We build racing drones and sell them through hobby dealers, who also sell the spares.
They ask for a ready-built FPV racing quadcopter: the pilot adds a battery and pairs a radio.

1. Volume is 3,000 a year. Factory cost is to be at most 150 US dollars without the battery. Dealers want few different spares.
2. Class: 230 mm between diagonally opposite motors, with 5 inch propellers of 5 mm bore.
3. At most 480 g without the battery. With propellers on, it fits a case compartment 330 x 330 x 140 mm.
4. It carries a four-cell pack (14.8 V nominal, 1,300 to 1,500 mAh, 75 x 35 x 35 mm, 170 g, XT60 plug), changed without tools.
5. It also carries an action camera of up to 120 g. With both aboard, static thrust is at least four times the weight.
6. Heats last two to three minutes, with full throttle in bursts of a few seconds. It flies outdoors in dry weather, at 0 to 40 °C, over dust and grass.
7. The pilot's camera tilts from level to at least 30 degrees up. It is set with a hex key, stays set, and is shielded in a nose-first crash.
8. Video goes out on 5.8 GHz, 40 channels, 200 mW. The picture must hold while the craft banks. Pilots change antennas, so use the SMA thread.
9. The flight controller uses the standard 30.5 mm hole square. Its USB socket is reached without opening anything.
10. The motor wires are protected from gates and propellers.
11. A drop from 1 m onto grass costs propellers at most. After a worse crash, a broken arm is replaced on its own with hand tools and a soldering iron, and the motor comes back upright without measuring.

The designer's answer:

**What the numbers ask**

At the limits the craft weighs 480 + 170 + 120 = 770 g, or 7.6 N. Four times that is 30 N, so each rotor must give 7.6 N. I design the mounts for 10 N.

For the 1 m drop I assume that turf and flex stop the craft over 50 mm, an average of 20 g. The whole craft on one corner is then 0.77 x 9.81 x 20 = 150 N. This case, not thrust, sizes the arms.

**Layout: choices and losers**

| Choice | Taken | Loser, and why |
|---|---|---|
| Arms | Round tube 14 x 12 | A flat bar of the same 41 mm² section, 4 x 10.2, has I = 54 mm⁴ against 868, and leaves the wires outside |
| Motor pattern | 168 wide, 157 long | A square puts motors 81.3 from the centre line; a blade of 63 then reaches 18.3, over a roof 18.5 in half width |
| Speed controllers | In the body | They are 16 wide and cannot enter a 12 bore; on top of an arm they are exposed |
| Plates | Phenolic laminate | Carbon is stiffer, but its sheet price works against the 150 dollars |
| Video antenna | Three-lobe, circularly polarised | A plain whip fades as the craft banks |

The body is 222 long. The bottom plate, the power board and the deck make a bay 26 high. The pack lies on the deck, between the roof's rear edge and the battery leads' grommet, with 87 mm free for its 75. The camera cage forms the nose.

**Arms that break alone and go back upright**

All four arms are alike, so one set of spares serves every corner. A landing on one loop bends the tube at the clamp's outer ring: 150 N x 54 mm / 124 mm³ = 65 MPa, against about 100 for laminate tube. A 0.5 wall would see 117 MPa.

The root clamp holds the tube in two rings 17 apart. At 10 N of thrust the outer ring carries 10 x 71 / 17 = 42 N and the inner one 32 N. Four posts take this into deck and power board, and also space the two apart. One M2 screw pinches the rings shut. That draws the posts' tops toward the tube, so the deck's holes for them are slots 0.5 longer than wide.

A key in the clamp fills a notch in the tube, and a peg in the motor mount fills a hole. Notch and hole are cut in one set-up, so the motor stands upright without measuring. The mount is a cap above and a saddle below, drawn together by four M2 screws. The saddle's loop is the landing foot. Its guard stands on three sides of the leads' sleeved bend, which would otherwise lie bare 8 mm beyond the tube. A blow from outside leans the guard on the cap after about 0.5 mm.

**Rotors**

Direct drive suits a 5 inch propeller. A bought 2205 motor of 2300 rpm/V gives 9.55 / 2300 = 4.15 mN m per ampere: about 0.1 N m at 25 A. That lifts an estimated 8 N at 21,000 rpm. Hovering needs about 0.02 N m, against 0.07 rated. Two 3 x 8 x 3 ball bearings carry the shaft, and a clip under the lower one takes the thrust. The M5 lock nut drives the propeller by friction: 0.1 N m / (0.2 x 4.2 mm) = 120 N of clamping is enough.

At full thrust a blade lifts 2.7 N about 44 mm out, or 0.12 N m. Even if it were hinged at the hub, its centrifugal pull would hold it with 1,450 g mm² x (2,200 rad/s)² = 7 N m per radian, so its tip bends up by an estimated 63 x 0.12 / 7 = 1.1 mm.

**A camera that tilts and stays**

The camera hangs from the roof on a tongue gripped by two cheeks. The nut sits in a trap, so one hex key sets the tilt, through an opening in the cage side. Flats on the tongue stop it at 0 and 35 degrees. Rows of holes 4 apart let the hanger move fore and aft. It hangs from the middle row: one row further forward, the lens at 30 degrees would stand 2 mm ahead of the plates, and one row further aft the key would not reach the pivot with the roof on. The key's opening has 8 mm of plate behind it and 4 between it and the opening below. That one is 15 long, as 19 would leave a web of 1.7 mm.

**Materials and processes at 3,000 a year**

| Pieces | Material | Process | What it asks of the shape |
|---|---|---|---|
| Plates 1.5, side panels 1 | Phenolic laminate | Routed | Cutter reliefs beside tabs, round-ended slots |
| Arm tubes | Phenolic laminate | Sawn, milled | Notch and hole in one set-up |
| Root clamps, saddles, caps, camera ring and hanger, action camera's wedge, propellers | PA6-GF30 | Injection moulded | 0.6 degree draft, except on the short camera ring; slides for cross holes |
| Standoffs | Aluminium 6061-T6 | Turned, tapped, anodised | Same section, two lengths |
| Circuit boards | FR4 | Etched, reflowed | One speed controller design, used four times |
| Straps, hook tapes | Fabric | Cut, sewn | Slots that pass two layers |
| Insulator, belly patch; tape pads | PET; foam | Die-cut | Flat outlines |
| Antenna dish and cap | ABS | Injection moulded, welded | A lip at the seam |
| Antenna lobes | Brass C260 | Bent | One plane |

Clamps, saddles and caps run to 12,000 a year each, which pays for moulds. The 0.4 insulator under the power board also allows a carbon bottom plate to be fitted later.

Motors, pilot's camera, video transmitter, receiver, connectors, buckles and fasteners are bought.

**Power and wires**

From a full pack the four motors would draw 4 x 32 = 128 A. The speed controllers are set to hold each motor to its rated 27 A, which leaves 4 x 27 = 108 A, for seconds. Two 14 AWG leads feed the power board. Each speed controller stands on three screw terminals that bring supply, return and throttle. Three leads run through each tube and turn up into the motor. The flight controller sits on 10 mm posts, with its USB socket behind an opening in the right panel. Pulling the battery plug is the only isolation.

**Building and opening it**

1. Build the arms: motor on cap, leads through the tube, saddle closed, root clamp pinched.
2. Stack the bottom plate, insulator and power board; add posts and speed controllers.
3. Screw on the arms from below and solder the phase leads.
4. Fit the flight controller, transmitter, receiver and side panels.
5. Pass the battery plug through the deck's 18 mm hole and screw the deck down.
6. Fit the cage, then the roof with its camera, then the wedge, held by two of the five roof screws, then the antenna. Propellers go on last.

**Check against the brief**

| Need | Verdict |
|---|---|
| 1. Cost, spares | Not costed: the parts list has to be priced against the 150 dollars before release. Phenolic laminate, four identical arms and one speed controller design serve it |
| 2. Class | Met: √(168² + 157²) = 230 mm; hub bore 5.05 |
| 3. Mass | Likely but not shown: an estimated 433 g of the 480 allowed, of which the four lead guards take 6.5 and the wedge 6; to be weighed |
| 3. Case | Met: 294 x 283 x 126 mm |
| 4. Pack | Met: 87 mm of deck for its 75, an XT60 plug and two hook-and-loop straps |
| 5. Action camera | Met by estimate. Tied flat it could be only 38 wide, because the front blades pass 21 from the centre line, so it is tied on a wedge above them. They reach 5.5 above the roof and bend up 1.1; with 2 of air that makes 8.6. The wedge's thin end is 10 high, which leaves 1.4 for a camera that overhangs it behind |
| 5. Thrust | To be tested: 4 x 8 N / 7.1 N = 4.5 at 723 g, or 4.2 at the limit of 770 g |
| 6. Duty | Missed until the burst limit is set, which waits for the time that plug and leads bear 108 A. The rest is to be tested, speed controller temperature first |
| 7. Tilt | Range met, 0 to 35 degrees; its hold is to be tested |
| 7. Shielding | Met at rest: at 30 degrees the lens reaches 14.5 x cos 30° + 22.2 x sin 30° = 23.7 ahead of the pivot, and the plates reach 25.5. At 35 degrees 0.9 mm is left. How far the plates give in a crash is not in this sum, and has to be tested before release |
| 8. Video | Thread (SMA, 1/4-36) and ratings (5.8 GHz, 40 channels, 200 mW) met; the picture in banked flight is to be tested |
| 9. Controller, USB | Met: holes on a 30.5 square, and an opening of 12 x 8.5 in the right panel for a micro-USB plug |
| 10. Wires | Met: they run inside the tubes, and at the outer end the saddle's guard reaches 2 mm further out than the sleeved bend. Above the guard they stay within a line from its rim to the motor's bell |
| 11. Drop | To be tested |
| 11. Arm change | Met, but slow: five roof screws, sixteen deck screws and three solder joints come before the arm's own screws |

Other trade-offs and open points:

- The front blades clear the roof by 3.3 mm (2.5 sideways, 2.2 above), which is the price of a wide cage in this class.
- The battery rail has no fuse, as is usual on racers, and full bursts exceed the plug's 60 A rating even with each motor held to 27 A. How long plug and leads bear the remaining 4 x 27 = 108 A has to be measured in the last burst of a heat at 40 °C, when they are warmest, and the throttle eased back before then.
- The deck and insulator under full thrust, and the hold of the mount's inserts, need a load test on the first articles.
- The mount cap's sharp inner corners may start cracks. They need fillets before its mould is cut, and the model has none yet.

**Hot leads**

The model that follows still lacks the burst limit, which holds up release because of fire.

design.py (build123d, millimetres) builds the pieces and their assembly, and ends with product, the parts list, where each made piece names the folder of its shop programs. Its other words: bodies: what moves as one, the first standing still; joins: how the copies of a body hold; joints: a tree, each at 0 in the pose drawn; holds_by: the pair that keeps a setting, or hand, or load; stops: copies that meet at the end of a range; cables: drawn only; order: each copy with the way it comes from, and how far; show: about six seconds of the product at work; in_place: wound, tied or threaded where it sits; yearly: how many are made in a year; spec: the ratings, loads, sizes and flows of such a product; drives: what moves each axis; tools: tool points with their payload; balances: it walks, flies, swims or balances. Part 1 of 2:

FILE: design.py
"""230 mm FPV racing quadcopter with tube arms. The nose points to -y; +x is the aircraft's left."""
import math

from build123d import *


# ---- Layout
MOTOR_X, MOTOR_Y = 84, 78.5
SWEEP = 20  # of each arm, from the cross axis
ROOT_REACH = 62.5  # motor axis to the middle of the root clamp
PLATE_T = 1.5
BOTTOM_Z = 5.5
POWER_T = 1.6
FILM_T = 0.4  # insulator under the power board
ROOT_H = 26
CAGE_H = 56
FLOOR_Z = BOTTOM_Z + PLATE_T
POWER_Z = FLOOR_Z + FILM_T
BAY_Z = POWER_Z + POWER_T
TUBE_Z = BAY_Z + ROOT_H / 2
DECK_Z = BAY_Z + ROOT_H
DECK_TOP = DECK_Z + PLATE_T
ROOF_Z = FLOOR_Z + CAGE_H
DRAFT = 0.6
M2_CLEAR, M3_CLEAR = 2.4, 3.2
INSERT_D, INSERT_L = 3, 4  # heat-set insert M2
FLANGE_D, FLANGE_T = 4, 0.5  # of the motor mount's inserts
WASHER_D, WASHER_T = 5, 0.3  # captive on an M2 screw

WAIST = 20.5  # half width of deck and power board
NECK = 18.5  # half width of roof and bottom plate
NOSE, NOSE_Y = 23, -125.5
FLARE_Y = (-105, -96.5)
TAIL, TAIL_Y = 16.5, 96.5
SHELF_Y = 90  # end of the bottom plate under the tail
POWER_END = 65.5
LOBE_RIM = 3.3  # plate round the root screws
LOBE_HOLE = 11
FRONT_POSTS = [(-20, -122), (20, -122)]
REAR_POSTS = [(-9, -69), (9, -69), (0, -51)]
POST_D, POST_BREAK = 5, 0.2
POST_THREAD, POST_DRILL = 7, 9.5
CAGE_X = 15.3
TAB_PLAY, TAB_LEAD = 0.2, 0.4
RELIEF_R = 0.8  # beside each tab
CAGE_FEET = [(-116, -106), (-92, -82)]  # tabs in the bottom plate
CAGE_TAB = (-112.5, -97)
ROOF_SLOTS = [(-90, -82), (-65.5, -57.5)]
DOG_BONE_R = 0.6
HANGER_X, HANGER_Y, HANGER_PITCH = 10, -100, 4
WEDGE_Y, WEDGE_W, WEDGE_L, WEDGE_H = -69, 32, 29, (10, 16)  # carries an action camera above the front propellers; heights aft and fore
WEDGE_FLOOR, WEDGE_WALL = 2, 1.8
PANEL_T, PANEL_X, PANEL_L = 1, 18.9, 71
PANEL_TABS = [(-14, -8), (8, 14)]
VENT_Y = (-31, -23, 23, 31)
GROMMET_Y = 52
GROMMET_HOLE = 18  # passes the battery plug
SMA_Y, SMA_HOLE = 86, 6.5  # SMA bulkhead jack, 1/4-36

# ---- Arms
TUBE_D, TUBE_BORE = 14, 12
TUBE_OUT, TUBE_IN = 11, -73  # ends, from the motor axis
KEY_W, NOTCH_L, PEG_D = 3, 4, 3  # notch and hole that clock the tube
ROOT_U, ROOT_V, ROOT_POST_D = 8.5, 8, 6
RING_D, RING_W = 18, 6.8
ROOT_BORE, GUARD_BORE = TUBE_D + 0.06, TUBE_BORE - 0.4
JAW_W, JAW_TOP, JAW_WEB, SLIT, PINCH_Z = 10, 12.4, 2.7, 1, 9.5  # pinch jaws between the tube and the deck
ROOT_GIVE = 0.5  # the pinch screw draws the posts' tops toward the tube, and slots in the deck follow them
PILOT_HOLE, PILOT_L = 2.5, 1.4  # two pegs place each root clamp on the power board
BOSS_U, BOSS_V, BOSS_D = 7.5, 11, 5.5
SADDLE_L, SADDLE_R, SADDLE_RIM = 22, 10, -0.5
BOSS_FOOT, BOSS_TOP, CAP_FOOT = -5.5, 8.6, 0.2
LOOP_R, LOOP_T, LOOP_W, LOOP_FLARE = 7.4, 2, 4.5, 8
LEAD_GUARD_U, LEAD_GUARD_V, LEAD_GUARD_T = (12.3, 21.6), 11, 1.7  # the saddle's walls round the leads' bend
LEAD_GUARD_TOP, LEAD_GUARD_FLOOR, LEAD_GUARD_FOOT = 17, -7.2, -9.4
CAP_TOP, CAP_T, SIDE_BOSS_H = 14.5, 3, 7
RIB_U, RIB_T, RIB_W = (4.2, 11), 2, 17.6
COLLAR_R, COLLAR_L = 8.5, 1.2
CLIP_ROOM, CLIP_DEPTH = 5.6, 1.5  # under the motor's circlip
MOTOR_Z = TUBE_Z + CAP_TOP

# ---- Motor 2205: four M3 holes in a cross of 16 and 19, propeller stud M5
MOTOR_HOLES = [(-8, 0), (8, 0), (0, -9.5), (0, 9.5)]
MOTOR_D, BASE_H, BASE_FLOOR = 27.9, 6.2, 3
STATOR_D, STATOR_H, STATOR_Z, TEETH, POLES = 22, 5, 7.8, 12, 14
FLUX_Z, FLUX_H, FLUX_T = 6.7, 7.2, 1
BELL_TOP, SEAT_H, STUD_D, STUD_L = 22.5, 25.5, 5, 16
SHAFT_D, BEARING_D, BEARING_W, BEARING_Z = 3, 8, 3, (2, 12)
BEARING_TUBE, COLLAR_TOP = 9.6, 17
LEAD_D, LEAD_PITCH = 1.7, 1.9
LEAD_Z, LEAD_BEND_U = MOTOR_Z + 4.4, 8.3
LEAD_BEND_R = (LEAD_Z - TUBE_Z) / 2

# ---- Propeller 5 x 4 inch
HUB_D, HUB_H, HUB_BORE = 13.5, 8, 5.05
GATE_X, GATE_WELL_D, GATE_WELL_DEPTH = -4.6, 2.5, 0.8  # keeps the gate's stub off the nut, whose flange covers it
EDGE_LAND = 0.8  # blunt blade edges
# radius, trailing edge (y, z), leading edge (y, z), thickness; for the anticlockwise hand. The root swells into the hub.
BLADE = [(3, -5.1, 0.4, 3.8, 6, 4.4), (7.5, -5.6, 0.3, 4.8, 6.2, 2.5), (12, -6.1, 0.2, 5.8, 6.4, 1.8), (24, -5.9, 0.3, 7.8, 6.6, 1.6),
         (37, -5.4, 1, 8.8, 6.7, 1.5), (48, -4.5, 2.5, 7, 6.4, 1.3), (57, -3.6, 3.8, 4.8, 6.2, 1.2), (61, -3, 4.3, 3.7, 6.1, 1.1), (63, -2, 4.7, 2.3, 5.8, 1.1)]
PROP_Z = MOTOR_Z + SEAT_H

# ---- Camera
TILT, TILT_MAX = 15, 35
PIVOT_Z, PIVOT_D, KNUCKLE_R = 56.5, 2.7, 3.2
LENS_DROP = 15  # lens axis under the pivot
LENS_THREAD, HOLDER_D, CAM_RING_D, CAM_RING_W = 12, 14, 20, 6  # board camera lens, M12 x 0.5
CAM_RING_BORE = HOLDER_D + 0.3
TONGUE_W, CHEEK_W, CHEEK_L = 4.4, 1.8, 5.5  # the cheeks spring onto the tongue
TRAP_R, TRAP_FLATS, TRAP_L = 4.2, 5.15, 1.8  # holds the pivot's M2.5 nut
STOP_L = 4.5  # reach of the tilt stops from the pivot
LOCK_BOSS, LOCK_L = 11.5, 10
CAM_BOARD, CAM_BOARD_Y = 26, (7.5, 11.5)

# ---- Boards
STACK, STACK_H = 30.5, 10  # the standard square of flight controller holes
STACK_HOLES = [(sx * STACK / 2, sy * STACK / 2) for sx in (-1, 1) for sy in (-1, 1)]
FC_W, FC_T = 36, 1.6
FC_Z = BAY_Z + STACK_H
ESC_W, ESC_L, ESC_T, ESC_X, ESC_Y = 16, 26, 1.2, 9.2, 32
PHASE_PITCH, PHASE_Y = 5, -0.9  # phase pads, on the speed controller
ESC_HOLES = {"plus": (-5, 10), "minus": (0, -10), "throttle": (5, 10)}  # it is screwed to three terminals, and fits one way only
TERMINAL_D, TERMINAL_H, TERMINAL_HOLE, SPIGOT_L = 4.4, 2.5, 3, 1.4
ESC_Z = BAY_Z + TERMINAL_H
BATTERY_PAD_X, BATTERY_PAD_Y, BATTERY_HOLE = 4, 59, 2.4
BATTERY_PADS = [(-BATTERY_PAD_X, BATTERY_PAD_Y), (BATTERY_PAD_X, BATTERY_PAD_Y)]
JOINT_WINDOW, PATCH_W, PATCH_L, PATCH_R, PATCH_T = (17, 10.5), 23, 16, 2, 0.3  # under the battery leads' solder joints
FILM_WINDOW = (JOINT_WINDOW[0] - 1, JOINT_WINDOW[1] - 1, 1)  # the insulator overhangs the bottom plate's window
TAPE_W, TAPE_L, TAPE_R, TAPE_T = 15, 20, 1, 1
VTX_Y, RX_Y = -79, 80
MODULE_Z = FLOOR_Z + TAPE_T
AERIALS = [(-8.5, 5.5, 90), (-8.5, 2, 160)]  # socket on the receiver (x, y), heading
AERIAL_LEAD, AERIAL_TIP, UFL_D = 16, 31, 2.4  # the tip is a quarter wave at 2.4 GHz
HARNESS_X, HARNESS_Y = -3.5, -9  # socket on the power board, under that of the flight controller
CAMERA_SOCKET_X, RECEIVER_SOCKET_X, SERVO_SOCKET_X, VIDEO_SOCKET = 6.2, -4, 4, (14, -6.5)  # on the flight controller

# ---- Straps: bends as (x, z, radius), clockwise seen from the nose, anticlockwise if negative
STRAP_W, STRAP_T = 18, 1.5
HOOK_T = 1  # hook tape on the free end
STRAP_SLOT_X, STRAP_SLOT_W = 12.7, 3.6  # passes two layers
FRONT_STRAP_Y, REAR_STRAP_Y = -15, 27.5
BUCKLE_BAR, BUCKLE_SPAN = 3, 8
BUCKLE_AT = (12.5, 42.5)
FRONT_BUCKLE_ANGLE, REAR_BUCKLE_ANGLE = 130, 12
FRONT_ARCH = [(-8.5, 56.5, 10), (1.5, 59.5, 5)]
REAR_ARCH = [(7, 52, 13.5), (19.5, 56.5, 8)]
FRONT_TAIL, REAR_TAIL = 16, 3  # free end beyond the arch; round a pack 35 x 35 each strap laps by 28 or more

# ---- Antenna
DOME_Z, DOME_R, DOME_WALL = 112, 16.4, 1.2  # the seam between dish and cap
STEM_D, DIELECTRIC_D, CORE_D = 3.6, 3, 0.9  # RG402 without a jacket: the stem is its shield
LOBE_WIRE, LOBE_R, LOBE_BEND, LOBE_SPAN, LOBE_TILT, FEED_Z = 0.8, 13, 1.5, 120, 45, 116  # cloverleaf for 5.8 GHz
LOBE_LAP, CORE_REACH = 1, 0.9  # the earthed spoke runs on past the shield; the live one ends this far from the feed, on the core
LOBE_DROP = (STEM_D + LOBE_WIRE) / 2 / math.cos(math.radians(LOBE_TILT))  # from the feed to the earthed spoke, in the lobe's plane
LOBE_SHIFT = 0.4  # along that spoke, from the feed to the centre of the lobe's arc, which keeps the lobe off the cap
LOBE_FEED = Vector(-LOBE_SHIFT, LOBE_DROP)  # from the centre of the lobe's arc
LIVE_SPOKE = Vector(1, 0).rotate(Axis.Z, LOBE_SPAN)
LIVE_OFFSET = LOBE_FEED.cross(LIVE_SPOKE).Z  # the live spoke's line passes beside that centre
SMA_TOP = DECK_TOP + 11.5

# ---- Battery plug XT60: pins 7.2 apart, plus on the square side (-x), minus on the chamfered side (+x)
PLUG = Plane(Pos(9.5, 88.5, 67) * Rot(0, 0, -5) * Rot(-45, 0, -35))
PLUG_PITCH, CUP_D, CUP_L, SLEEVE_L, BATTERY_LEAD_D = 7.2, 4, 4, 9, 3.2
SERVO_PLUG = Plane(Pos(9.5, 90, 49) * Rot(0, 0, -55) * Rot(-130, 0, 0))

# name, side (x), end (y), heading of the arm, hand (1: anticlockwise from above), angle of a blade
ROTORS = [("front left", 1, -1, -SWEEP, -1, 59), ("front right", -1, -1, 180 + SWEEP, 1, 4),
          ("rear left", 1, 1, SWEEP, 1, 62), ("rear right", -1, 1, 180 - SWEEP, -1, -11)]
ARMS = [Pos(sx * MOTOR_X, sy * MOTOR_Y) * Rot(0, 0, heading) for _, sx, sy, heading, _, _ in ROTORS]
SPINS = [Pos(sx * MOTOR_X, sy * MOTOR_Y) * Rot(0, 0, blade) for _, sx, sy, _, _, blade in ROTORS]
BELL_TURNS = (0, 30, 25, 25)  # of each bell's vents from its propeller
ESCS = [Pos(sx * ESC_X, sy * ESC_Y, ESC_Z) * Rot(0, 0, 90 - 90 * sy) for _, sx, sy, *_ in ROTORS]
TERMINALS = [tuple((place * Pos(*hole)).position)[:2] for place in ESCS for hole in ESC_HOLES.values()]
CAMERA = Pos(0, HANGER_Y, PIVOT_Z) * Rot(-TILT, 0, 0)
LOBE_PLACES = [Pos(0, 0, FEED_Z) * Rot(0, 0, turn) * Rot(LOBE_TILT, 0, 0) * Pos(-LOBE_FEED) for turn in (0, 120, 240)]
ROOT_POSTS = [(u, v) for u in (-ROOT_U, ROOT_U) for v in (-ROOT_V, ROOT_V)]
MOUNT_BOSSES = [(u, v) for u in (-BOSS_U, BOSS_U) for v in (-BOSS_V, BOSS_V)]
ON = (Align.CENTER, Align.CENTER, Align.MIN)
UNDER = (Align.CENTER, Align.CENTER, Align.MAX)


def at_root(u, v, end=1):
    """Plan place of a point of the left root clamp: u outward along the arm, v toward the near end of the body."""
    c, s = math.cos(math.radians(SWEEP)), math.sin(math.radians(SWEEP))
    return MOTOR_X + (u - ROOT_REACH) * c - v * s, end * (MOTOR_Y + (u - ROOT_REACH) * s + v * c)


def both_sides(points):
    return [(side * x, y) for x, y in points for side in (-1, 1)]


ROOT_SCREWS = both_sides([at_root(u, v, end) for u, v in ROOT_POSTS for end in (-1, 1)])
LOBE_HOLES = both_sides([at_root(0, 0, end) for end in (-1, 1)])
ROOT_PILOTS = both_sides([at_root(u, 0, end) for u in (-ROOT_U, ROOT_U) for end in (-1, 1)])


def rounded(corners):
    """A face through corners (x, y, radius)."""
    with BuildSketch(mode=Mode.PRIVATE) as shape:
        Polygon(*[c[:2] for c in corners], align=None)
        for x, y, r in corners:
            if r:
                fillet(shape.vertices().sort_by_distance((x, y, 0))[0], r)
    face = shape.sketch.face()
    return face if face.normal_at().Z > 0 else -face


def mirrored(half):
    """All the corners of an outline from those of its left half, nose first."""
    return half + [(-x, y, r) for x, y, r in reversed(half) if x]


def symmetric(half):
    return rounded(mirrored(half))


def lobe(end):
    """The two outer corners of a plate over a root clamp, in order from nose to tail."""
    u, v = ROOT_U + LOBE_RIM, ROOT_V + LOBE_RIM
    return [(*at_root(u, -v, end), LOBE_RIM), (*at_root(u, v, end), LOBE_RIM)][::end]


def belly_lobe(end):
    """The lobe of the power board and the bottom plate, with its blend into the waist."""
    return [(WAIST, end * 35, 20), (25, end * 49.5, 7), *lobe(end)[::end]][::end]


POWER_OUTLINE = mirrored([(14, -POWER_END, 6), *belly_lobe(-1), *belly_lobe(1), (14, POWER_END, 6)])


def tab_slots(x, spans, thickness):
    """Round-ended slots on both sides for the tabs of an upright plate."""
    with BuildSketch(mode=Mode.PRIVATE) as slots:
        for a, b in spans:
            with Locations(*both_sides([(x, (a + b) / 2)])):
                SlotCenterToCenter(b - a, thickness + TAB_PLAY, rotation=90)
    return slots.sketch


def tie_slots():
    """Slots in roof and wedge for the ties of an action camera."""
    with BuildSketch(mode=Mode.PRIVATE) as slots:
        for side in (-1, 1):
            with Locations((side * 6.8, -61.5), (side * 6.8, -77)):
                SlotOverall(9, 3.2, rotation=-side * 45)
    return slots.sketch


def tabs(spans, edge, height):
    """Tabs that stand on the edge of an upright plate, and the centres of the cutter reliefs beside them."""
    with BuildSketch(mode=Mode.PRIVATE) as shape:
        for a, b in spans:
            with Locations(((a + b) / 2, edge + height / 2)):
                Rectangle(b - a, abs(height))
        chamfer(shape.vertices().group_by(Axis.Y)[-1 if height > 0 else 0], TAB_LEAD)
    return shape.sketch, [p for a, b in spans for p in ((a - RELIEF_R, edge), (b + RELIEF_R, edge))]


# ---------------------------------------------------------------- Frame
def make_bottom_plate():
    with BuildPart() as plate:
        with BuildSketch():
            add(symmetric([(NOSE, NOSE_Y, 3.5), (NOSE, FLARE_Y[0], 3), (NECK, FLARE_Y[1], 3), (NECK, -70.5, 5), *belly_lobe(-1),
                           (WAIST, -20, 1), (NECK + 0.5, -17, 2), (NECK + 0.5, 17, 2), (WAIST, 20, 1),  # waist under the power board
                           *belly_lobe(1), (TAIL, POWER_END, 3), (TAIL, SHELF_Y, 3.5)]))
            with Locations(*ROOT_SCREWS):
                Circle(M2_CLEAR / 2, mode=Mode.SUBTRACT)
            with Locations(*FRONT_POSTS, *STACK_HOLES):
                Circle(M3_CLEAR / 2, mode=Mode.SUBTRACT)
            with Locations(*LOBE_HOLES):
                Circle(LOBE_HOLE / 2, mode=Mode.SUBTRACT)
            with Locations((0, BATTERY_PAD_Y)):  # clears the battery leads' solder joints
                RectangleRounded(*JOINT_WINDOW, 1.5, mode=Mode.SUBTRACT)
            add(tab_slots(CAGE_X, CAGE_FEET, PLATE_T), mode=Mode.SUBTRACT)
        extrude(amount=PLATE_T)
    return plate.part


def make_deck():
    with BuildPart() as deck:
        with BuildSketch():
            add(symmetric([(24.5, -75, 4), *lobe(-1), (WAIST, -43.2, 3), (WAIST, 43.2, 3), *lobe(1),
                           (TAIL, 64, 5), (TAIL, TAIL_Y, 3.5)]))
            with Locations(*ARMS), Locations((-ROOT_REACH, 0)), GridLocations(2 * ROOT_U, 2 * ROOT_V - ROOT_GIVE, 2, 2):
                SlotCenterToCenter(ROOT_GIVE, M2_CLEAR, rotation=90, mode=Mode.SUBTRACT)
            with Locations(*REAR_POSTS):
                Circle(M3_CLEAR / 2, mode=Mode.SUBTRACT)
            with Locations((0, GROMMET_Y)):
                Circle(GROMMET_HOLE / 2, mode=Mode.SUBTRACT)
            with Locations((0, SMA_Y)):
                Circle(SMA_HOLE / 2, mode=Mode.SUBTRACT)
            with Locations(*both_sides([(6, 80.5)])):  # for receiver aerial tubes
                Circle(2, mode=Mode.SUBTRACT)
            with Locations(*both_sides([(11.5, 81.5)])):  # for a receiver strap
                SlotOverall(19, 3, rotation=90, mode=Mode.SUBTRACT)
            with Locations((0, 23)), GridLocations(11.2, 10.3, 2, 3):  # vents over the speed controllers
                RectangleRounded(7, 6.5, 1.5, mode=Mode.SUBTRACT)
            with Locations(*both_sides([(STRAP_SLOT_X, FRONT_STRAP_Y), (STRAP_SLOT_X, REAR_STRAP_Y)])):
                SlotCenterToCenter(STRAP_W, STRAP_SLOT_W, rotation=90, mode=Mode.SUBTRACT)
            add(tab_slots(PANEL_X, PANEL_TABS, PANEL_T), mode=Mode.SUBTRACT)
        extrude(amount=PLATE_T)
    return deck.part


def make_roof():
    with BuildPart() as roof:
        with BuildSketch():
            add(symmetric([(0, -102, 18), (16.5, NOSE_Y, 2.5), (NOSE, NOSE_Y, 3.5), (NOSE, FLARE_Y[0], 3), (NECK, FLARE_Y[1], 3),
                           (NECK, -50.5, 3), (13.5, -46, 3)]))
            with Locations(*FRONT_POSTS, *REAR_POSTS):
                Circle(M3_CLEAR / 2, mode=Mode.SUBTRACT)
            with Locations((0, HANGER_Y)), GridLocations(2 * HANGER_X, HANGER_PITCH, 2, 5):
                Circle(M2_CLEAR / 2, mode=Mode.SUBTRACT)
            with Locations(*both_sides([(CAGE_X, -71)])):
                Circle(M2_CLEAR / 2, mode=Mode.SUBTRACT)
            with Locations((0, -95)):
                Circle(5.8, mode=Mode.SUBTRACT)
            add(tie_slots(), mode=Mode.SUBTRACT)
            add(tab_slots(CAGE_X, [CAGE_TAB], PLATE_T), mode=Mode.SUBTRACT)
            for a, b in ROOF_SLOTS:  # spare slots with relieved corners
                with Locations(*both_sides([(CAGE_X, (a + b) / 2)])):
                    Rectangle(PLATE_T + TAB_PLAY, b - a + 2 * DOG_BONE_R, mode=Mode.SUBTRACT)
                    with GridLocations(PLATE_T + TAB_PLAY, b - a, 2, 2):
                        Circle(DOG_BONE_R, mode=Mode.SUBTRACT)
        extrude(amount=PLATE_T)
    return roof.part


def make_camera_wedge():
    """An open tray; an action camera is tied down on its slanting rim. z = 0 on the roof."""
    low, high = WEDGE_H
    fore, aft = WEDGE_Y - WEDGE_L / 2, WEDGE_Y + WEDGE_L / 2
    with BuildPart() as wedge:
        with BuildSketch():
            with Locations((0, WEDGE_Y)):
                RectangleRounded(WEDGE_W, WEDGE_L, 3)
        extrude(amount=high, taper=DRAFT)
        with BuildSketch(Plane.XY.offset(WEDGE_FLOOR)):  # two pockets with a rib between them
            with Locations((0, WEDGE_Y)), GridLocations((WEDGE_W - WEDGE_WALL) / 2, 1, 2, 1):
                RectangleRounded((WEDGE_W - 3 * WEDGE_WALL) / 2, WEDGE_L - 2 * WEDGE_WALL, 2)
        extrude(amount=high, taper=-DRAFT, mode=Mode.SUBTRACT)
        with BuildSketch(Plane.YZ):
            Polygon((fore, high), (aft, low), (aft, high + 1), (fore, high + 1), align=None)
        extrude(amount=WEDGE_W, both=True, mode=Mode.SUBTRACT)
        with BuildSketch():
            with Locations(*REAR_POSTS[:2]):
                Circle(M3_CLEAR / 2)
            add(tie_slots())
        extrude(amount=WEDGE_FLOOR + 1, taper=-DRAFT, mode=Mode.SUBTRACT)
    return wedge.part


def make_cage_side():
    """Drawn flat: x runs aft, y is the height."""
    feet, foot_reliefs = tabs(CAGE_FEET, FLOOR_Z, -PLATE_T)
    head, head_reliefs = tabs([CAGE_TAB], ROOF_Z, PLATE_T)
    with BuildPart() as side:
        with BuildSketch():
            add(rounded([(-122, FLOOR_Z, 0), (-78, FLOOR_Z, 0), (-78, 55, 4), (-89, 55, 1.5), (-89, ROOF_Z, 0), (-122, ROOF_Z, 0)]))
            add([feet, head])
            with Locations(*foot_reliefs, *head_reliefs):
                Circle(RELIEF_R, mode=Mode.SUBTRACT)
            with Locations((-94.5, 41.7)):
                RectangleRounded(15, 12.5, 2, mode=Mode.SUBTRACT)
            add(rounded([(-112, 60, 2), (-108, 47, 2.5), (-94, 60, 2)]), mode=Mode.SUBTRACT)  # for the pivot's key
        extrude(amount=PLATE_T)
    return side.part


def side_panel(usb):
    """Drawn flat: x runs aft, y is the height."""
    feet, foot_reliefs = tabs(PANEL_TABS, BAY_Z, -PLATE_T)
    heads, head_reliefs = tabs(PANEL_TABS, DECK_Z, PLATE_T)
    with BuildPart() as panel:
        with BuildSketch():
            with Locations((0, TUBE_Z)):
                Rectangle(PANEL_L, ROOT_H)
            add([feet, heads])
            with Locations(*foot_reliefs, *head_reliefs):
                Circle(RELIEF_R, mode=Mode.SUBTRACT)
            with Locations(*[(y, TUBE_Z) for y in VENT_Y]):
                SlotOverall(14.5, 5, rotation=90, mode=Mode.SUBTRACT)
            if usb:
                with Locations((0, FC_Z + FC_T + 1.3)):  # passes a micro-USB plug
                    RectangleRounded(12, 8.5, 2, mode=Mode.SUBTRACT)
        extrude(amount=PANEL_T)
    return panel.part


def make_left_panel():
    return side_panel(usb=False)


def make_right_panel():
    return side_panel(usb=True)


def standoff(length):
    """Tapped M3 at both ends."""
    point = 1.25 / math.tan(math.radians(59))
    with BuildPart() as post:
        Cylinder(POST_D / 2, length, align=ON)
        chamfer(post.edges().filter_by(GeomType.CIRCLE), POST_BREAK)
        for end in (Plane.XY, Plane(origin=(0, 0, length), z_dir=(0, 0, -1))):
            with BuildSketch(Plane(origin=end.origin, x_dir=(1, 0, 0), z_dir=Vector(1, 0, 0).cross(end.z_dir))):
                Polygon((0, 0), (1.5, 0), (1.5, POST_THREAD), (1.25, POST_THREAD), (1.25, POST_DRILL), (0, POST_DRILL + point), align=None)
            revolve(axis=Axis.Z, mode=Mode.SUBTRACT)
    return post.part


def make_long_standoff():
    return standoff(CAGE_H)


def make_short_standoff():
    return standoff(ROOF_Z - DECK_TOP)


# ---------------------------------------------------------------- Arms: x runs outward, z = 0 on the tube's axis
def make_arm_tube():
    with BuildPart() as tube:
        with BuildSketch(Plane.YZ.offset(TUBE_IN)):
            Circle(TUBE_D / 2)
            Circle(TUBE_BORE / 2, mode=Mode.SUBTRACT)
        extrude(amount=TUBE_OUT - TUBE_IN)
        with BuildSketch():
            with Locations((TUBE_IN, 0)):
                SlotOverall(2 * NOTCH_L, KEY_W)
        extrude(amount=-TUBE_D, mode=Mode.SUBTRACT)
        Cylinder(PEG_D / 2, 2 * TUBE_D, mode=Mode.SUBTRACT)
    return tube.part


def make_root_clamp():
    shoulder, mouth = TUBE_IN + ROOT_REACH, ROOT_U + RING_W / 2
    with BuildPart() as clamp:
        with BuildSketch():  # two rings
            with Locations((-ROOT_U, 0), (ROOT_U, 0)):
                Rectangle(RING_W, RING_D + 2)
        extrude(amount=RING_D / 2 + 1, both=True, taper=DRAFT)
        Cylinder(RING_D / 2, 4 * ROOT_U, rotation=(0, 90, 0), mode=Mode.INTERSECT)
        with BuildSketch():  # four posts
            with Locations(*ROOT_POSTS):
                Circle(ROOT_POST_D / 2)
        extrude(amount=ROOT_H / 2, both=True, taper=DRAFT)
        with BuildSketch(Plane.XY.offset(JAW_TOP)):  # jaws that lie on the tube from ring to ring, webbed to the posts
            Rectangle(2 * ROOT_U, JAW_W)
            with GridLocations(2 * ROOT_U - JAW_WEB, 1, 2, 1):
                Rectangle(JAW_WEB, 2 * ROOT_V)
        extrude(amount=-JAW_TOP, taper=-DRAFT)
        with Locations((-ROOT_U, 0, -ROOT_H / 2 - PILOT_L), (ROOT_U, 0, -ROOT_H / 2 - PILOT_L)):  # pilots
            Cone(PILOT_HOLE / 2 - 0.3, PILOT_HOLE / 2 - 0.05, PILOT_L / 2, align=ON)
            with Locations((0, 0, PILOT_L / 2)):
                Cone(PILOT_HOLE / 2 - 0.05, PILOT_HOLE / 2 + 0.05, (ROOT_H - RING_D) / 2 + PILOT_L, align=ON)
        with BuildSketch(Plane.XY):  # tube seat with its lead-in, and the shoulder that guards the leads
            Polygon((-mouth - 1, 0), (mouth + 1, 0), (mouth + 1, ROOT_BORE / 2 + 1.5), (mouth - 0.5, ROOT_BORE / 2), (shoulder, ROOT_BORE / 2),
                    (shoulder, GUARD_BORE / 2), (-mouth - 1, GUARD_BORE / 2), align=None)
        revolve(axis=Axis.X, mode=Mode.SUBTRACT)
        with BuildSketch(Plane.XY.offset(-TUBE_BORE / 2)):  # tapered key that fills the tube's notch at its root
            with Locations((shoulder, 0)):
                Trapezoid(KEY_W - 0.04, NOTCH_L - KEY_W / 2, 85, rotation=-90, align=(Align.CENTER, Align.MIN))
        extrude(amount=-1.5)
        with BuildSketch(Plane.XY.offset(TUBE_BORE / 2 - 1)):
            Rectangle(4 * ROOT_U, SLIT)
        extrude(amount=ROOT_H / 2, taper=-DRAFT, mode=Mode.SUBTRACT)
        with Locations(Location((0, 0, PINCH_Z), (90, 0, 0))):
            Cylinder(M2_CLEAR / 2, 2 * JAW_W, mode=Mode.SUBTRACT)
        for end in (Plane.XY.offset(ROOT_H / 2), Plane.XY.offset(-ROOT_H / 2).rotated((180, 0, 0))):
            with Locations(end), Locations(*ROOT_POSTS):
                CounterBoreHole(M2_CLEAR / 2, INSERT_D / 2, INSERT_L, depth=8)
    return clamp.part


def loop_outline(radius, top):
    """A round-bottomed U with flaring legs, on the landing loop's centre."""
    centre, flare = LOOP_R - TUBE_Z, math.radians(LOOP_FLARE)
    x, z = radius * math.cos(flare), centre - radius * math.sin(flare)
    wide = x + (top - z) * math.tan(flare)
    with BuildSketch(mode=Mode.PRIVATE) as shape:
        with BuildLine():
            ThreePointArc((-x, z), (0, centre - radius), (x, z))
            Polyline((x, z), (wide, top), (-wide, top), (-x, z))
        make_face()
    return shape.sketch


def loop_window(reach=LOOP_W):
    with BuildPart(mode=Mode.PRIVATE) as window:
        with BuildSketch(Plane.XZ.offset(LOOP_W / 2 + 0.2)):
            add(loop_outline(LOOP_R - LOOP_T, -SADDLE_R - 0.5))
        extrude(amount=-reach - 0.4, taper=-DRAFT)
    return window.part


def make_mount_saddle():
    rim = Plane.XY.offset(SADDLE_RIM)
    with BuildPart(mode=Mode.PRIVATE) as loop:
        with BuildSketch(Plane.XZ):
            add(loop_outline(LOOP_R, -TUBE_D / 2))
        extrude(amount=LOOP_W, both=True)
        with BuildSketch(rim):
            Rectangle(SADDLE_L, LOOP_W)
        extrude(amount=-TUBE_Z, taper=DRAFT, mode=Mode.INTERSECT)
    with BuildPart() as saddle:
        with BuildSketch(rim):  # cradle
            Rectangle(SADDLE_L, 2 * SADDLE_R + 2)
        extrude(amount=-SADDLE_R, taper=DRAFT)
        Cylinder(SADDLE_R, 2 * SADDLE_L, rotation=(0, 90, 0), mode=Mode.INTERSECT)
        with BuildSketch(rim):  # lugs
            with Locations((-BOSS_U, 0), (BOSS_U, 0)):
                SlotCenterToCenter(2 * BOSS_V, BOSS_D, rotation=90)
        extrude(amount=BOSS_FOOT - SADDLE_RIM, taper=DRAFT)
        add(loop.part)
        add(loop_window(), mode=Mode.SUBTRACT)
        Cylinder(TUBE_D / 2, 2 * SADDLE_L, rotation=(0, 90, 0), mode=Mode.SUBTRACT)
        for height in (LEAD_GUARD_TOP, LEAD_GUARD_FOOT):  # guard round the leads' bend
            with BuildSketch(rim):
                with Locations((LEAD_GUARD_U[0], 0)):
                    Rectangle(LEAD_GUARD_U[1] - LEAD_GUARD_U[0], LEAD_GUARD_V, align=(Align.MIN, Align.CENTER))
            extrude(amount=height - SADDLE_RIM, taper=DRAFT)
        with BuildSketch(Plane.XY.offset(LEAD_GUARD_FLOOR)):  # it is open above and toward the motor
            with Locations((LEAD_GUARD_U[1] - LEAD_GUARD_T, 0)):
                Rectangle(8, LEAD_GUARD_V - 2 * LEAD_GUARD_T, align=(Align.MAX, Align.CENTER))
        extrude(amount=LEAD_GUARD_TOP - LEAD_GUARD_FLOOR + 1, taper=-DRAFT, mode=Mode.SUBTRACT)
        with BuildSketch(Plane.XY.offset(LEAD_GUARD_FLOOR)):  # its floor runs into the cradle
            with Locations((SADDLE_L / 2 + 1, 0)):
                Rectangle(4, LEAD_GUARD_V - 1)
        extrude(amount=LEAD_GUARD_FOOT - LEAD_GUARD_FLOOR, taper=DRAFT)
        with Locations((0, 0, -TUBE_D / 2 - 0.5)):  # peg
            Cone(PEG_D / 2 - 0.1, PEG_D / 2 - 0.25, 1.5, align=ON)
        with BuildSketch(rim):
            with Locations(*MOUNT_BOSSES):
                Circle(M2_CLEAR / 2)
        extrude(amount=BOSS_FOOT - 1, taper=-DRAFT, mode=Mode.SUBTRACT)
    return saddle.part


def collar_step():
    """What is cut from the cap's inner rib to leave a collar round the tube."""
    with BuildPart(mode=Mode.PRIVATE) as step:
        with BuildSketch(Plane.XY.offset(CAP_TOP)):
            with Locations((-RIB_U[1] - RIB_T / 2, 0)):
                Rectangle(5 * COLLAR_L, RIB_W + 8, align=(Align.MAX, Align.CENTER))
        extrude(amount=-CAP_TOP, taper=DRAFT)
        Cylinder(COLLAR_R, 2 * SADDLE_L, rotation=(0, 90, 0), mode=Mode.SUBTRACT)
    return step.part


def ear_scallops():
    """What is cut from the cap above its four ears."""
    with BuildPart(mode=Mode.PRIVATE) as scallops:
        with BuildSketch(Plane.XY.offset(BOSS_TOP)):
            with Locations(*MOUNT_BOSSES):
                Circle(BOSS_D / 2 + 0.1)
        extrude(amount=CAP_TOP - BOSS_TOP, taper=-DRAFT)
    return scallops.part


def make_mount_cap():
    seat = Plane.XY.offset(CAP_TOP)
    with BuildPart() as cap:
        with BuildSketch(seat):  # motor seat
            Circle(11.7)
            Rectangle(2 * RIB_U[1], RIB_W - 2)
        extrude(amount=-CAP_T, taper=DRAFT)
        with BuildSketch(seat):  # four ribs that bear on the tube, a bridge for the peg, and the walls that carry the ears
            with Locations(*both_sides([(u, 0) for u in RIB_U])):
                Rectangle(RIB_T, RIB_W)
            with Locations((-RIB_U[1] - COLLAR_L, 0)):
                Rectangle(RIB_T, RIB_W)
            Rectangle(2 * RIB_U[0], PEG_D + 0.6)
            with GridLocations(2 * BOSS_U, 16.5, 2, 2):
                Rectangle(6.4, 3)
        extrude(amount=CAP_FOOT - CAP_TOP, taper=DRAFT)
        add([collar_step(), ear_scallops()], mode=Mode.SUBTRACT)
        with BuildSketch(Plane.XY.offset(BOSS_TOP)):  # ears
            with Locations(*MOUNT_BOSSES):
                Circle(BOSS_D / 2)
        extrude(amount=CAP_FOOT - BOSS_TOP, taper=DRAFT)
        with BuildSketch(seat):  # bosses for the two motor screws beside the tube
            with Locations(*MOTOR_HOLES[2:]):
                Circle(3)
            with GridLocations(1, 15, 1, 2):
                Rectangle(8, 2.4)
        extrude(amount=-SIDE_BOSS_H, taper=DRAFT)
        Cylinder(TUBE_D / 2, 2 * SADDLE_L, rotation=(0, 90, 0), mode=Mode.SUBTRACT)
        with Locations((0, 0, TUBE_BORE / 2 - 0.2)):  # tapered peg that fills the tube's hole and sets the motor upright
            Cone(PEG_D / 2 - 0.15, PEG_D / 2 + 0.02, 1.5, align=ON)
        with BuildSketch(seat.offset(-CAP_T)):  # room for the two screw heads over the tube
            with Locations(*MOTOR_HOLES[:2]):
                Circle(2.95)
        extrude(amount=-CAP_TOP / 2, taper=-DRAFT, mode=Mode.SUBTRACT)
        with Locations(seat):
            Hole(CLIP_ROOM / 2, depth=CLIP_DEPTH)
            with Locations(*MOTOR_HOLES):
                Hole(M3_CLEAR / 2, depth=SIDE_BOSS_H)
        with Locations(*[(u, v, BOSS_TOP) for u, v in MOUNT_BOSSES]):  # the inserts go in from above, so that the screws draw their flanges home
            CounterBoreHole(M2_CLEAR / 2, INSERT_D / 2, INSERT_L + 0.5, depth=BOSS_TOP)
            Hole(FLANGE_D / 2, depth=FLANGE_T)
    return cap.part


# ---------------------------------------------------------------- Motor: z = 0 on its mounting face
def turned(*profile):
    """A solid of revolution about z through points (radius, z)."""
    with BuildPart(mode=Mode.PRIVATE) as body:
        with BuildSketch(Plane.XZ):
            Polygon(*profile, align=None)
        revolve(axis=Axis.Z)
    return body.part


def make_motor_base():
    low, high = BEARING_Z
    with BuildPart() as base:
        add(turned((BEARING_D / 2, 0), (11.5, 0), (13.4, 4), (13.4, BASE_H), (12.4, BASE_H), (12.4, 4.3), (11.6, BASE_FLOOR), (BEARING_TUBE / 2, BASE_FLOOR),
                   (BEARING_TUBE / 2, high + BEARING_W), (BEARING_D / 2, high + BEARING_W), (BEARING_D / 2, high), (3.4, high),
                   (3.4, low + BEARING_W), (BEARING_D / 2, low + BEARING_W)))
        for angle in range(0, 360, 90):  # air slots; the leads leave by the outer one
            with BuildSketch(Plane.YZ.rotated((0, 0, angle)).offset(9)):
                with Locations((0, 4.1)):
                    SlotOverall(14, 2.4)
            extrude(amount=6, mode=Mode.SUBTRACT)
        with Locations((13.8, 0, 1.2)):
            Box(6, 6.4, 4.3, align=ON, mode=Mode.SUBTRACT)
        with Locations(*MOTOR_HOLES):
            Cylinder(1.5, BASE_FLOOR, align=ON, mode=Mode.SUBTRACT)
    return base.part


def make_motor_stator():
    with BuildPart() as stator:
        with BuildSketch(Plane.XY.offset(STATOR_Z)):  # twelve teeth with shoes
            Circle(STATOR_D / 2)
            Circle(STATOR_D / 2 - 0.7, mode=Mode.SUBTRACT)
            with PolarLocations(STATOR_D / 2, TEETH, 180 / TEETH):
                Rectangle(3, 1.2, mode=Mode.SUBTRACT)
            with PolarLocations(8.1, TEETH):
                Rectangle(5, 1.4)
            Circle(6)
            Circle(BEARING_TUBE / 2, mode=Mode.SUBTRACT)
        extrude(amount=STATOR_H)
    return stator.part


def make_motor_winding():
    with BuildPart() as winding:
        for angle in range(0, 360, 360 // TEETH):
            with BuildSketch(Plane.YZ.rotated((0, 0, angle)).offset(6.5)):
                with Locations((0, STATOR_Z + STATOR_H / 2)):
                    RectangleRounded(3.3, STATOR_H + 4.4, 1.4)
                    Rectangle(1.4, STATOR_H, mode=Mode.SUBTRACT)
            extrude(amount=3.6)
        with BuildSketch(Plane.XY.offset(STATOR_Z - 1.8)):  # the crossings from coil to coil
            Circle(7)
            Circle(5.6, mode=Mode.SUBTRACT)
        extrude(amount=1.2)
    return winding.part


def make_motor_bearing():
    """Shielded ball bearing 3 x 8 x 3."""
    with BuildPart() as bearing:
        Cylinder(BEARING_D / 2, BEARING_W, align=ON)
        Hole(SHAFT_D / 2)
        for z in (0, BEARING_W - 0.2):
            with BuildSketch(Plane.XY.offset(z)):
                Circle(3.4)
                Circle(2.2, mode=Mode.SUBTRACT)
            extrude(amount=0.2, mode=Mode.SUBTRACT)
    return bearing.part


def make_motor_bell():
    r, foot = MOTOR_D / 2, FLUX_Z + FLUX_H
    with BuildPart() as bell:
        add(turned((r - 1.3, foot), (r, foot), (r, BELL_TOP - 2), (r - 0.5, BELL_TOP), (6, BELL_TOP + 0.8), (6, SEAT_H), (STUD_D / 2, SEAT_H),
                   (STUD_D / 2, COLLAR_TOP), (4, COLLAR_TOP), (4, BELL_TOP - 1), (r - 1.3, BELL_TOP - 1)))
        for angle in range(0, 360, 60):  # vents
            with BuildSketch(Plane.YZ.rotated((0, 0, angle)).offset(10)):
                with Locations((0, 18.6)):
                    RectangleRounded(8.6, 4.4, 1.6)
            extrude(amount=5, mode=Mode.SUBTRACT)
    return bell.part


def make_motor_flux_ring():
    with BuildPart() as ring:
        with BuildSketch(Plane.XY.offset(FLUX_Z)):
            Circle(MOTOR_D / 2)
            Circle(MOTOR_D / 2 - FLUX_T, mode=Mode.SUBTRACT)
        extrude(amount=FLUX_H)
    return ring.part


def make_motor_magnet():
    """One of fourteen arcs, 0.25 off the teeth."""
    with BuildPart() as magnet:
        with BuildSketch(Plane.XY.offset(STATOR_Z - 0.3)):
            Circle(MOTOR_D / 2 - FLUX_T)
            Circle(STATOR_D / 2 + 0.25, mode=Mode.SUBTRACT)
            Rectangle(MOTOR_D, 4.2, align=(Align.MIN, Align.CENTER), mode=Mode.INTERSECT)
        extrude(amount=STATOR_H + 0.6)
    return magnet.part


def make_motor_shaft():
    """The propeller stud above, the collar that carries the bell, and the circlip below."""
    r, clip, collar = SHAFT_D / 2 - 0.02, BEARING_Z[0] - 0.05, BEARING_Z[1] + BEARING_W + 0.05
    with BuildPart() as shaft:
        add(turned((0, 0.3), (r, 0.3), (r, clip - 0.6), (2.6, clip - 0.6), (2.6, clip), (r, clip), (r, collar), (2.1, collar),
                   (3.3, collar + 1), (3.3, COLLAR_TOP), (STUD_D / 2, COLLAR_TOP), (STUD_D / 2, SEAT_H + STUD_L - 0.6), (STUD_D / 2 - 0.6, SEAT_H + STUD_L), (0, SEAT_H + STUD_L)))
    return shaft.part


def make_lead_sleeve():
    """Heat-shrink over the three phase leads, round the centre of their bend."""
    with BuildPart() as sleeve:
        with BuildSketch(Plane.XY.rotated((0, -50, 0))):
            with Locations((LEAD_BEND_R, 0)):
                SlotCenterToCenter(2 * LEAD_PITCH, LEAD_D + 1.3, rotation=90)
                SlotCenterToCenter(2 * LEAD_PITCH, LEAD_D + 0.1, rotation=90, mode=Mode.SUBTRACT)
        revolve(axis=Axis.Y, revolution_arc=130)
    return sleeve.part


# ---------------------------------------------------------------- Propellers
def blade_chord(row, hand):
    """The underside's trailing and leading point at one radius, and the way up from it."""
    r, ty, tz, ly, lz, _ = row
    return Vector(r, hand * ty, tz), Vector(r, hand * ly, lz), Vector(0, hand * (tz - lz), ly - ty).normalized()


def blade_section(row, hand):
    """Flat below, cambered above, thickest a third behind the leading edge."""
    tail, lead, up = blade_chord(row, hand)
    land, crown = up * EDGE_LAND, up * (row[-1] - EDGE_LAND)
    back = [tail + (lead - tail) * f + land + crown * h for f, h in ((0, 0), (0.3, 0.7), (0.62, 1), (0.87, 0.62), (1, 0))]
    return Face(Wire([Edge.make_line(lead, tail), Edge.make_line(tail, back[0]), Edge.make_spline(back), Edge.make_line(back[-1], lead)]))


def propeller(hand):
    with BuildPart(mode=Mode.PRIVATE) as blade:
        loft([blade_section(row, hand) for row in BLADE])
    with BuildPart() as prop:
        with BuildSketch(Plane.XY.offset(HUB_H / 2)):
            Circle(HUB_D / 2)
        extrude(amount=HUB_H / 2, both=True, taper=DRAFT)
        with PolarLocations(0, 3):
            add(blade.part)
        with BuildSketch(Plane.XY.offset(HUB_H / 2)):
            Circle(HUB_BORE / 2)
        extrude(amount=HUB_H / 2, both=True, taper=-DRAFT, mode=Mode.SUBTRACT)
        with BuildSketch():  # the hub is cored from below
            with PolarLocations((HUB_D + HUB_BORE) / 4, 9):
                Circle(0.95)
        extrude(amount=HUB_H - 2, taper=DRAFT, mode=Mode.SUBTRACT)
        with BuildSketch(Plane.XY.offset(HUB_H)):  # gate well
            with Locations((GATE_X, 0)):
                Circle(GATE_WELL_D / 2)
        extrude(amount=-GATE_WELL_DEPTH, taper=DRAFT, mode=Mode.SUBTRACT)
    return prop.part


def make_propeller_cw():
    return propeller(-1)


def make_propeller_ccw():
    return propeller(1)


def make_propeller_nut():
    """Flanged nylon-insert nut M5, DIN 6926."""
    with BuildPart() as nut:
        with BuildSketch():
            RegularPolygon(4, 6, major_radius=False)
        extrude(amount=5.3)
        add(turned((0, 0), (4.7, 0), (4.7, 4.8), (3.9, 5.3), (0, 5.3)), mode=Mode.INTERSECT)
        add(turned((0, 0), (5.9, 0), (5.9, 1), (3.9, 1.8), (3.9, 6.5), (3.3, 7.1), (0, 7.1)))
        Hole(2.5)
    return nut.part


# ---------------------------------------------------------------- Camera: origin on the tilt axis, looking along -y
def make_camera_hanger():
    top, steep = ROOF_Z - PIVOT_Z, math.radians(TILT_MAX)
    roof = Plane.XY.offset(top)
    touch = (-KNUCKLE_R * math.sin(steep), -KNUCKLE_R * math.cos(steep))
    nose = (touch[0] - STOP_L * math.cos(steep), touch[1] + STOP_L * math.sin(steep))
    with BuildPart() as hanger:
        with BuildSketch(Plane.YZ):  # tongue; its two flats are the tilt stops
            with BuildLine():
                Polyline((0, -KNUCKLE_R), (STOP_L - 0.2, -KNUCKLE_R), (STOP_L, top), (nose[0] - 0.2, top), nose, touch)
                RadiusArc(touch, (0, -KNUCKLE_R), -KNUCKLE_R)
            make_face()
        extrude(amount=TONGUE_W, both=True)
        with BuildSketch(roof):
            Rectangle(TONGUE_W + 0.08, 3 * STOP_L)
        extrude(amount=-top - 2 * KNUCKLE_R, taper=DRAFT, mode=Mode.INTERSECT)
        with BuildSketch(roof):
            RectangleRounded(2 * HANGER_X + 8, 2 * STOP_L + 0.4, 4)
        extrude(amount=-2, taper=DRAFT)
        with BuildSketch(roof):
            with Locations((-HANGER_X, 0), (HANGER_X, 0)):
                Circle(3)
        extrude(amount=-3.2, taper=DRAFT)
        with Locations((-HANGER_X, 0, top), (HANGER_X, 0, top)):
            Hole(INSERT_D / 2, depth=3.2)
        Cylinder(PIVOT_D / 2, 2 * TONGUE_W, rotation=(0, 90, 0), mode=Mode.SUBTRACT)
    return hanger.part


def make_camera_ring():
    wide = TONGUE_W + 2 * CHEEK_W
    with BuildPart() as ring:
        with BuildSketch(Plane.XZ):
            with Locations((0, -LENS_DROP)):
                Circle(CAM_RING_D / 2)
                Rectangle(wide, LENS_DROP, align=(Align.CENTER, Align.MIN))
                Rectangle(5, LOCK_BOSS, align=(Align.CENTER, Align.MAX))
                Circle(CAM_RING_BORE / 2, mode=Mode.SUBTRACT)
        extrude(amount=CAM_RING_W / 2, both=True)
        Cylinder(CAM_RING_W / 2, wide, rotation=(0, 90, 0))
        with BuildSketch(Plane.YZ.offset(-TONGUE_W / 2)):  # nut trap
            Circle(TRAP_R)
        extrude(amount=-CHEEK_W - TRAP_L)
        with BuildSketch(Plane.YZ.offset(-wide / 2)):
            RegularPolygon(TRAP_FLATS / 2, 6, major_radius=False)
        extrude(amount=-TRAP_L, mode=Mode.SUBTRACT)
        with Locations((0, 0, -KNUCKLE_R - 0.05)):  # the floor between the cheeks meets the hanger's flats
            Box(TONGUE_W, 2 * CAM_RING_W, 3 * KNUCKLE_R, align=ON, mode=Mode.SUBTRACT)
            Box(TONGUE_W - 2 * SLIT, 2 * STOP_L, 3, align=UNDER)
        with BuildSketch(Plane.XZ):  # a slit frees each cheek from the floor
            with Locations(*both_sides([((TONGUE_W - SLIT) / 2, -CHEEK_L / 2)])):
                SlotCenterToCenter(CHEEK_L, SLIT, rotation=90)
        extrude(amount=CAM_RING_W / 2, both=True, mode=Mode.SUBTRACT)
        Cylinder(PIVOT_D / 2, 2 * wide, rotation=(0, 90, 0), mode=Mode.SUBTRACT)
        with Locations((0, 0, -LENS_DROP)):  # tapped M2
            Cylinder(1, LOCK_BOSS, align=UNDER, mode=Mode.SUBTRACT)
    return ring.part


def make_camera_holder():
    """The camera's parts lie along z, with z = 0 in the middle of the ring."""
    with BuildPart() as holder:
        with Locations((0, 0, -4)):
            Box(16, 16, CAM_BOARD_Y[0] - 4, align=UNDER)
            Cylinder(HOLDER_D / 2, 7.3, align=ON)
        Hole(LENS_THREAD / 2)
    return holder.part


def make_camera_lens():
    r = LENS_THREAD / 2
    with BuildPart() as lens:
        add(turned((0, -3), (r, -3), (r, 3.3), (8.2, 3.3), (8.2, 5.8), (r, 5.8), (r, 7.5), (7.1, 7.5), (7.1, 10.5),
                   (7.7, 10.8), (7.7, 14), (7.2, 14.5), (5.8, 14.5), (5.2, 13.5), (5.7, 13.5), (5.7, 12.5), (0, 12.5)))
        with Locations((0, 0, 3.3)), PolarLocations(8.3, 24):  # grip of the lock ring
            Box(0.8, 0.8, 2.5, align=ON, mode=Mode.SUBTRACT)
    return lens.part


def make_camera_glass():
    with BuildPart() as glass:
        with BuildSketch(Plane.XZ):
            with BuildLine():
                Polyline((0, 14.6), (0, 12.5), (5.7, 12.5), (5.7, 13.5), (5.2, 13.5))
                TangentArc((0, 14.6), (5.2, 13.5), tangent=(1, 0))
            make_face()
        revolve(axis=Axis.Z)
    return glass.part


def make_camera_boards():
    front, back = CAM_BOARD_Y
    with BuildPart() as boards:
        for z in CAM_BOARD_Y:
            with BuildSketch(Plane.XY.offset(-z)):
                RectangleRounded(CAM_BOARD, CAM_BOARD, 1.5)
            extrude(amount=-1)
        with Locations((-10, 0, -front - 1), (10, 0, -front - 1)):  # board-to-board connectors
            Box(3, 14, back - front - 1, align=UNDER)
        with Locations((0, 3, -back - 1)):  # video processor
            Box(9, 9, 1.2, align=UNDER)
        with Locations((0, -8, -back - 1)):  # keyed socket
            Box(7, 3.6, 4, align=UNDER)
    return boards.part


# ---------------------------------------------------------------- Boards and modules
def make_insulator():
    """Film between the power board's live vias and the bottom plate, which conducts if it is carbon."""
    with BuildPart() as film:
        with BuildSketch():
            add(rounded(POWER_OUTLINE))
            with Locations(*ROOT_SCREWS):
                Circle(M2_CLEAR / 2, mode=Mode.SUBTRACT)
            with Locations(*STACK_HOLES):
                Circle(M3_CLEAR / 2, mode=Mode.SUBTRACT)
            with Locations(*LOBE_HOLES):
                Circle(LOBE_HOLE / 2, mode=Mode.SUBTRACT)
            with Locations((0, BATTERY_PAD_Y)):
                RectangleRounded(*FILM_WINDOW, mode=Mode.SUBTRACT)
        extrude(amount=FILM_T)
    return film.part

def make_power_board():
    with BuildPart() as board:
        with BuildSketch():
            add(rounded(POWER_OUTLINE))
            with Locations(*ROOT_PILOTS):
                Circle(PILOT_HOLE / 2, mode=Mode.SUBTRACT)
            with Locations(*TERMINALS):  # plated
                Circle(TERMINAL_HOLE / 2, mode=Mode.SUBTRACT)
            with Locations(*ROOT_SCREWS):
                Circle(M2_CLEAR / 2, mode=Mode.SUBTRACT)
            with Locations(*STACK_HOLES):
                Circle(M3_CLEAR / 2, mode=Mode.SUBTRACT)
            with Locations(*LOBE_HOLES):
                Circle(LOBE_HOLE / 2, mode=Mode.SUBTRACT)
            with Locations(*BATTERY_PADS):  # plated, for the battery leads
                Circle(BATTERY_HOLE / 2, mode=Mode.SUBTRACT)
            add(tab_slots(PANEL_X, PANEL_TABS, PANEL_T), mode=Mode.SUBTRACT)
        extrude(amount=POWER_T)
    return board.part


def make_speed_controller():
    with BuildPart() as board:
        with BuildSketch():
            RectangleRounded(ESC_W, ESC_L, 1.5)
            with Locations(*ESC_HOLES.values()):  # plated
                Circle(M2_CLEAR / 2, mode=Mode.SUBTRACT)
        extrude(amount=ESC_T)
    return board.part


def make_terminal():
    """Solder-in spacer M2; z = 0 on the power board."""
    with BuildPart() as terminal:
        Cylinder(TERMINAL_D / 2, TERMINAL_H, align=ON)
        Cylinder(TERMINAL_HOLE / 2 - 0.1, SPIGOT_L, align=UNDER)
        Hole(1)
    return terminal.part


def make_flight_controller():
    with BuildPart() as board:
        with BuildSketch():
            RectangleRounded(FC_W, FC_W, 2.5)
            with Locations(*STACK_HOLES):
                Circle(M3_CLEAR / 2, mode=Mode.SUBTRACT)
        extrude(amount=FC_T)
    return board.part


def make_stack_post():
    with BuildPart() as post:
        with BuildSketch():
            Circle(3)
            Circle(1.5, mode=Mode.SUBTRACT)
        extrude(amount=STACK_H)
    return post.part


def make_video_transmitter():
    with BuildPart() as module:
        Box(18, 22, 1, align=ON)
        with Locations((0, -2.5, 1)):  # shield can
            Box(16, 15, 2.6, align=ON)
        with Locations((3, 8.5, 1)):  # keyed socket
            Box(7, 4, 3, align=ON)
        with Locations((-6, 8.5, 1)):  # U.FL socket
            Cylinder(UFL_D / 2, 2, align=ON)
    return module.part


def make_receiver():
    with BuildPart() as module:
        Box(22, 16, 1, align=ON)
        with Locations((3, 2, 1)):
            Box(11, 10, 1.8, align=ON)
        with Locations((RECEIVER_SOCKET_X, -5.5, 1)):  # keyed socket
            Box(7, 4, 3, align=ON)
        with Locations(*[(x, y, 1) for x, y, _ in AERIALS]):  # U.FL sockets
            Cylinder(UFL_D / 2, 2, align=ON)
    return module.part


def make_receiver_aerial():
    """Coaxial lead in a stiff sleeve, which holds its bare tip clear of the frame."""
    root, end = UFL_D / 2, AERIAL_LEAD + AERIAL_TIP
    with BuildPart() as aerial:
        add(turned((0, root), (0.6, root), (0.6, 4), (1.1, 5), (1.1, AERIAL_LEAD), (0.8, AERIAL_LEAD + 1), (0.8, end), (0, end)))
    return aerial.part


def make_tape_pad():
    with BuildPart() as pad:
        with BuildSketch():
            RectangleRounded(TAPE_W, TAPE_L, TAPE_R)
        extrude(amount=TAPE_T)
    return pad.part


def make_belly_patch():
    """Self-adhesive film that covers the live solder joints."""
    with BuildPart() as patch:
        with BuildSketch():
            RectangleRounded(PATCH_W, PATCH_L, PATCH_R)
        extrude(amount=PATCH_T)
    return patch.part


# ---------------------------------------------------------------- Grommet and plugs
def make_grommet():
    with BuildPart() as grommet:
        with Locations((0, 0, 1), (0, 0, -PLATE_T - 1)):
            Cylinder(10.5, 2)
        fillet(grommet.edges().filter_by(GeomType.CIRCLE), 0.8)
        Cylinder(GROMMET_HOLE / 2, PLATE_T, align=UNDER)
        Hole(6)
        fillet(grommet.edges().filter_by(GeomType.CIRCLE).filter_by(lambda e: e.radius < 7), 0.8)
    return grommet.part


def make_battery_plug():
    """XT60, male: the solder cups stand under z = 0."""
    with BuildPart() as plug:
        with BuildSketch() as body:
            Rectangle(15.5, 8)
            chamfer(body.vertices().group_by(Axis.X)[-1], 2.3)  # the minus side
        extrude(amount=16)
        with BuildSketch(Plane.XY.offset(16)):
            offset(body.sketch, -0.8, kind=Kind.INTERSECTION)
        extrude(amount=-8, mode=Mode.SUBTRACT)
        with Locations((-PLUG_PITCH / 2, 0, 8), (PLUG_PITCH / 2, 0, 8)):
            Cylinder(1.75, 7, align=ON)
        with GridLocations(PLUG_PITCH, 1, 2, 1):
            Cylinder(CUP_D / 2, CUP_L, align=UNDER)
        with Locations((0, -4, 4), (0, 4, 4)):  # finger grips
            Box(8, 0.8, 5, mode=Mode.SUBTRACT)
    return plug.part


def make_plug_sleeve():
    """Heat-shrink over a solder cup and its lead."""
    cup, lead, wall = CUP_D / 2, BATTERY_LEAD_D / 2, 0.4
    with BuildPart() as sleeve:
        add(turned((cup, 0), (cup + wall, 0), (cup + wall, -CUP_L), (lead + wall, -CUP_L - 2), (lead + wall, -SLEEVE_L),
                   (lead, -SLEEVE_L), (lead, -CUP_L - 2), (cup, -CUP_L)))
    return sleeve.part


def make_servo_plug():
    with BuildPart() as plug:
        Box(5.5, 3, 7, align=ON)
        with Locations((0, 0, 7)), GridLocations(1.5, 1, 3, 1):
            Box(0.8, 0.8, 4, align=UNDER, mode=Mode.SUBTRACT)
    return plug.part


# ---------------------------------------------------------------- Straps
def buckle_bar(angle):
    return BUCKLE_AT[0] + BUCKLE_SPAN * math.cos(math.radians(angle)), BUCKLE_AT[1] + BUCKLE_SPAN * math.sin(math.radians(angle))


def strap_run(arch, angle, tail):
    """The straights of a strap, as (start, end). Its fixed end is folded round the buckle and sewn to itself from slot to slot.
    From there it runs under the deck, over the arch, through the buckle and back on itself."""
    fold, layer = (BUCKLE_BAR + STRAP_T) / 2 + 0.02, STRAP_T + 0.02
    x0, z0, r0 = STRAP_SLOT_X - STRAP_SLOT_W / 2 - 1.1, DECK_TOP - 0.5, 1.5 * STRAP_T
    (x1, z1, r1), (x2, z2, r2) = arch
    rise = math.atan2(z1 - z0, x1 + x0) + math.asin((r1 - r0) / math.hypot(x1 + x0, z1 - z0))
    over = layer + HOOK_T
    end = Vector(x1, z1) + Vector(-tail, r1 + over).rotate(Axis.Z, math.degrees(rise))
    bends = [(-x0, z0 - r0 - layer, 0), (x0, z0, -r0 - layer), (*BUCKLE_AT, -fold), (x0, z0, r0), (-x0, z0, r0), *arch, (*buckle_bar(angle), -fold),
             (x2, z2, -r2 - over), (x1, z1, -r1 - over), (end.X, end.Y, 0)]
    straights = []
    for (xa, za, ra), (xb, zb, rb) in zip(bends, bends[1:]):
        way = math.atan2(zb - za, xb - xa) + math.asin((rb - ra) / math.hypot(xb - xa, zb - za))
        left = Vector(-math.sin(way), math.cos(way))
        straights.append((Vector(xa, za) + left * ra, Vector(xb, zb) + left * rb))
    return straights


def beside(straights, distance):
    """The same run, this far to its left."""
    lefts = [(b - a).normalized().rotate(Axis.Z, 90) * distance for a, b in straights]
    return [(a + left, b + left) for (a, b), left in zip(straights, lefts)]


def hook_run(arch, angle, tail):
    """The hook tape lies on the free end's inner face, from halfway between the buckle and the arch."""
    (a, b), *rest = strap_run(arch, angle, tail)[-3:]
    return beside([((a + b) / 2, b), *rest], (STRAP_T + HOOK_T) / 2)


def band(straights, thickness):
    with BuildPart() as webbing:
        with BuildSketch(Plane.XZ):
            with BuildLine():
                faces = [beside(straights, side * thickness / 2) for side in (-1, 1)]
                for runs in faces:
                    for run in runs:
                        Line(*run)
                    for (a, b), (following, _) in zip(runs, runs[1:]):
                        TangentArc(b, following, tangent=b - a)
                Line(faces[0][0][0], faces[1][0][0])
                Line(faces[0][-1][1], faces[1][-1][1])
            make_face()
        extrude(amount=STRAP_W / 2, both=True)
    return webbing.part


def make_front_strap():
    return band(strap_run(FRONT_ARCH, FRONT_BUCKLE_ANGLE, FRONT_TAIL), STRAP_T)


def make_rear_strap():
    return band(strap_run(REAR_ARCH, REAR_BUCKLE_ANGLE, REAR_TAIL), STRAP_T)


def make_front_hook_tape():
    return band(hook_run(FRONT_ARCH, FRONT_BUCKLE_ANGLE, FRONT_TAIL), HOOK_T)


def make_rear_hook_tape():
    return band(hook_run(REAR_ARCH, REAR_BUCKLE_ANGLE, REAR_TAIL), HOOK_T)


def make_buckle():
    """One bar on the y axis, the other toward +x."""
    with BuildPart() as ring:
        with BuildSketch():
            with Locations((BUCKLE_SPAN / 2, 0)):
                RectangleRounded(BUCKLE_SPAN + BUCKLE_BAR, STRAP_W + 2 + 2 * BUCKLE_BAR, 1 + BUCKLE_BAR)
                RectangleRounded(BUCKLE_SPAN - BUCKLE_BAR, STRAP_W + 2, 1, mode=Mode.SUBTRACT)
        extrude(amount=BUCKLE_BAR / 2, both=True)
        fillet(ring.edges().group_by(Axis.Z)[0] + ring.edges().group_by(Axis.Z)[-1], BUCKLE_BAR / 2 - 0.02)
    return ring.part
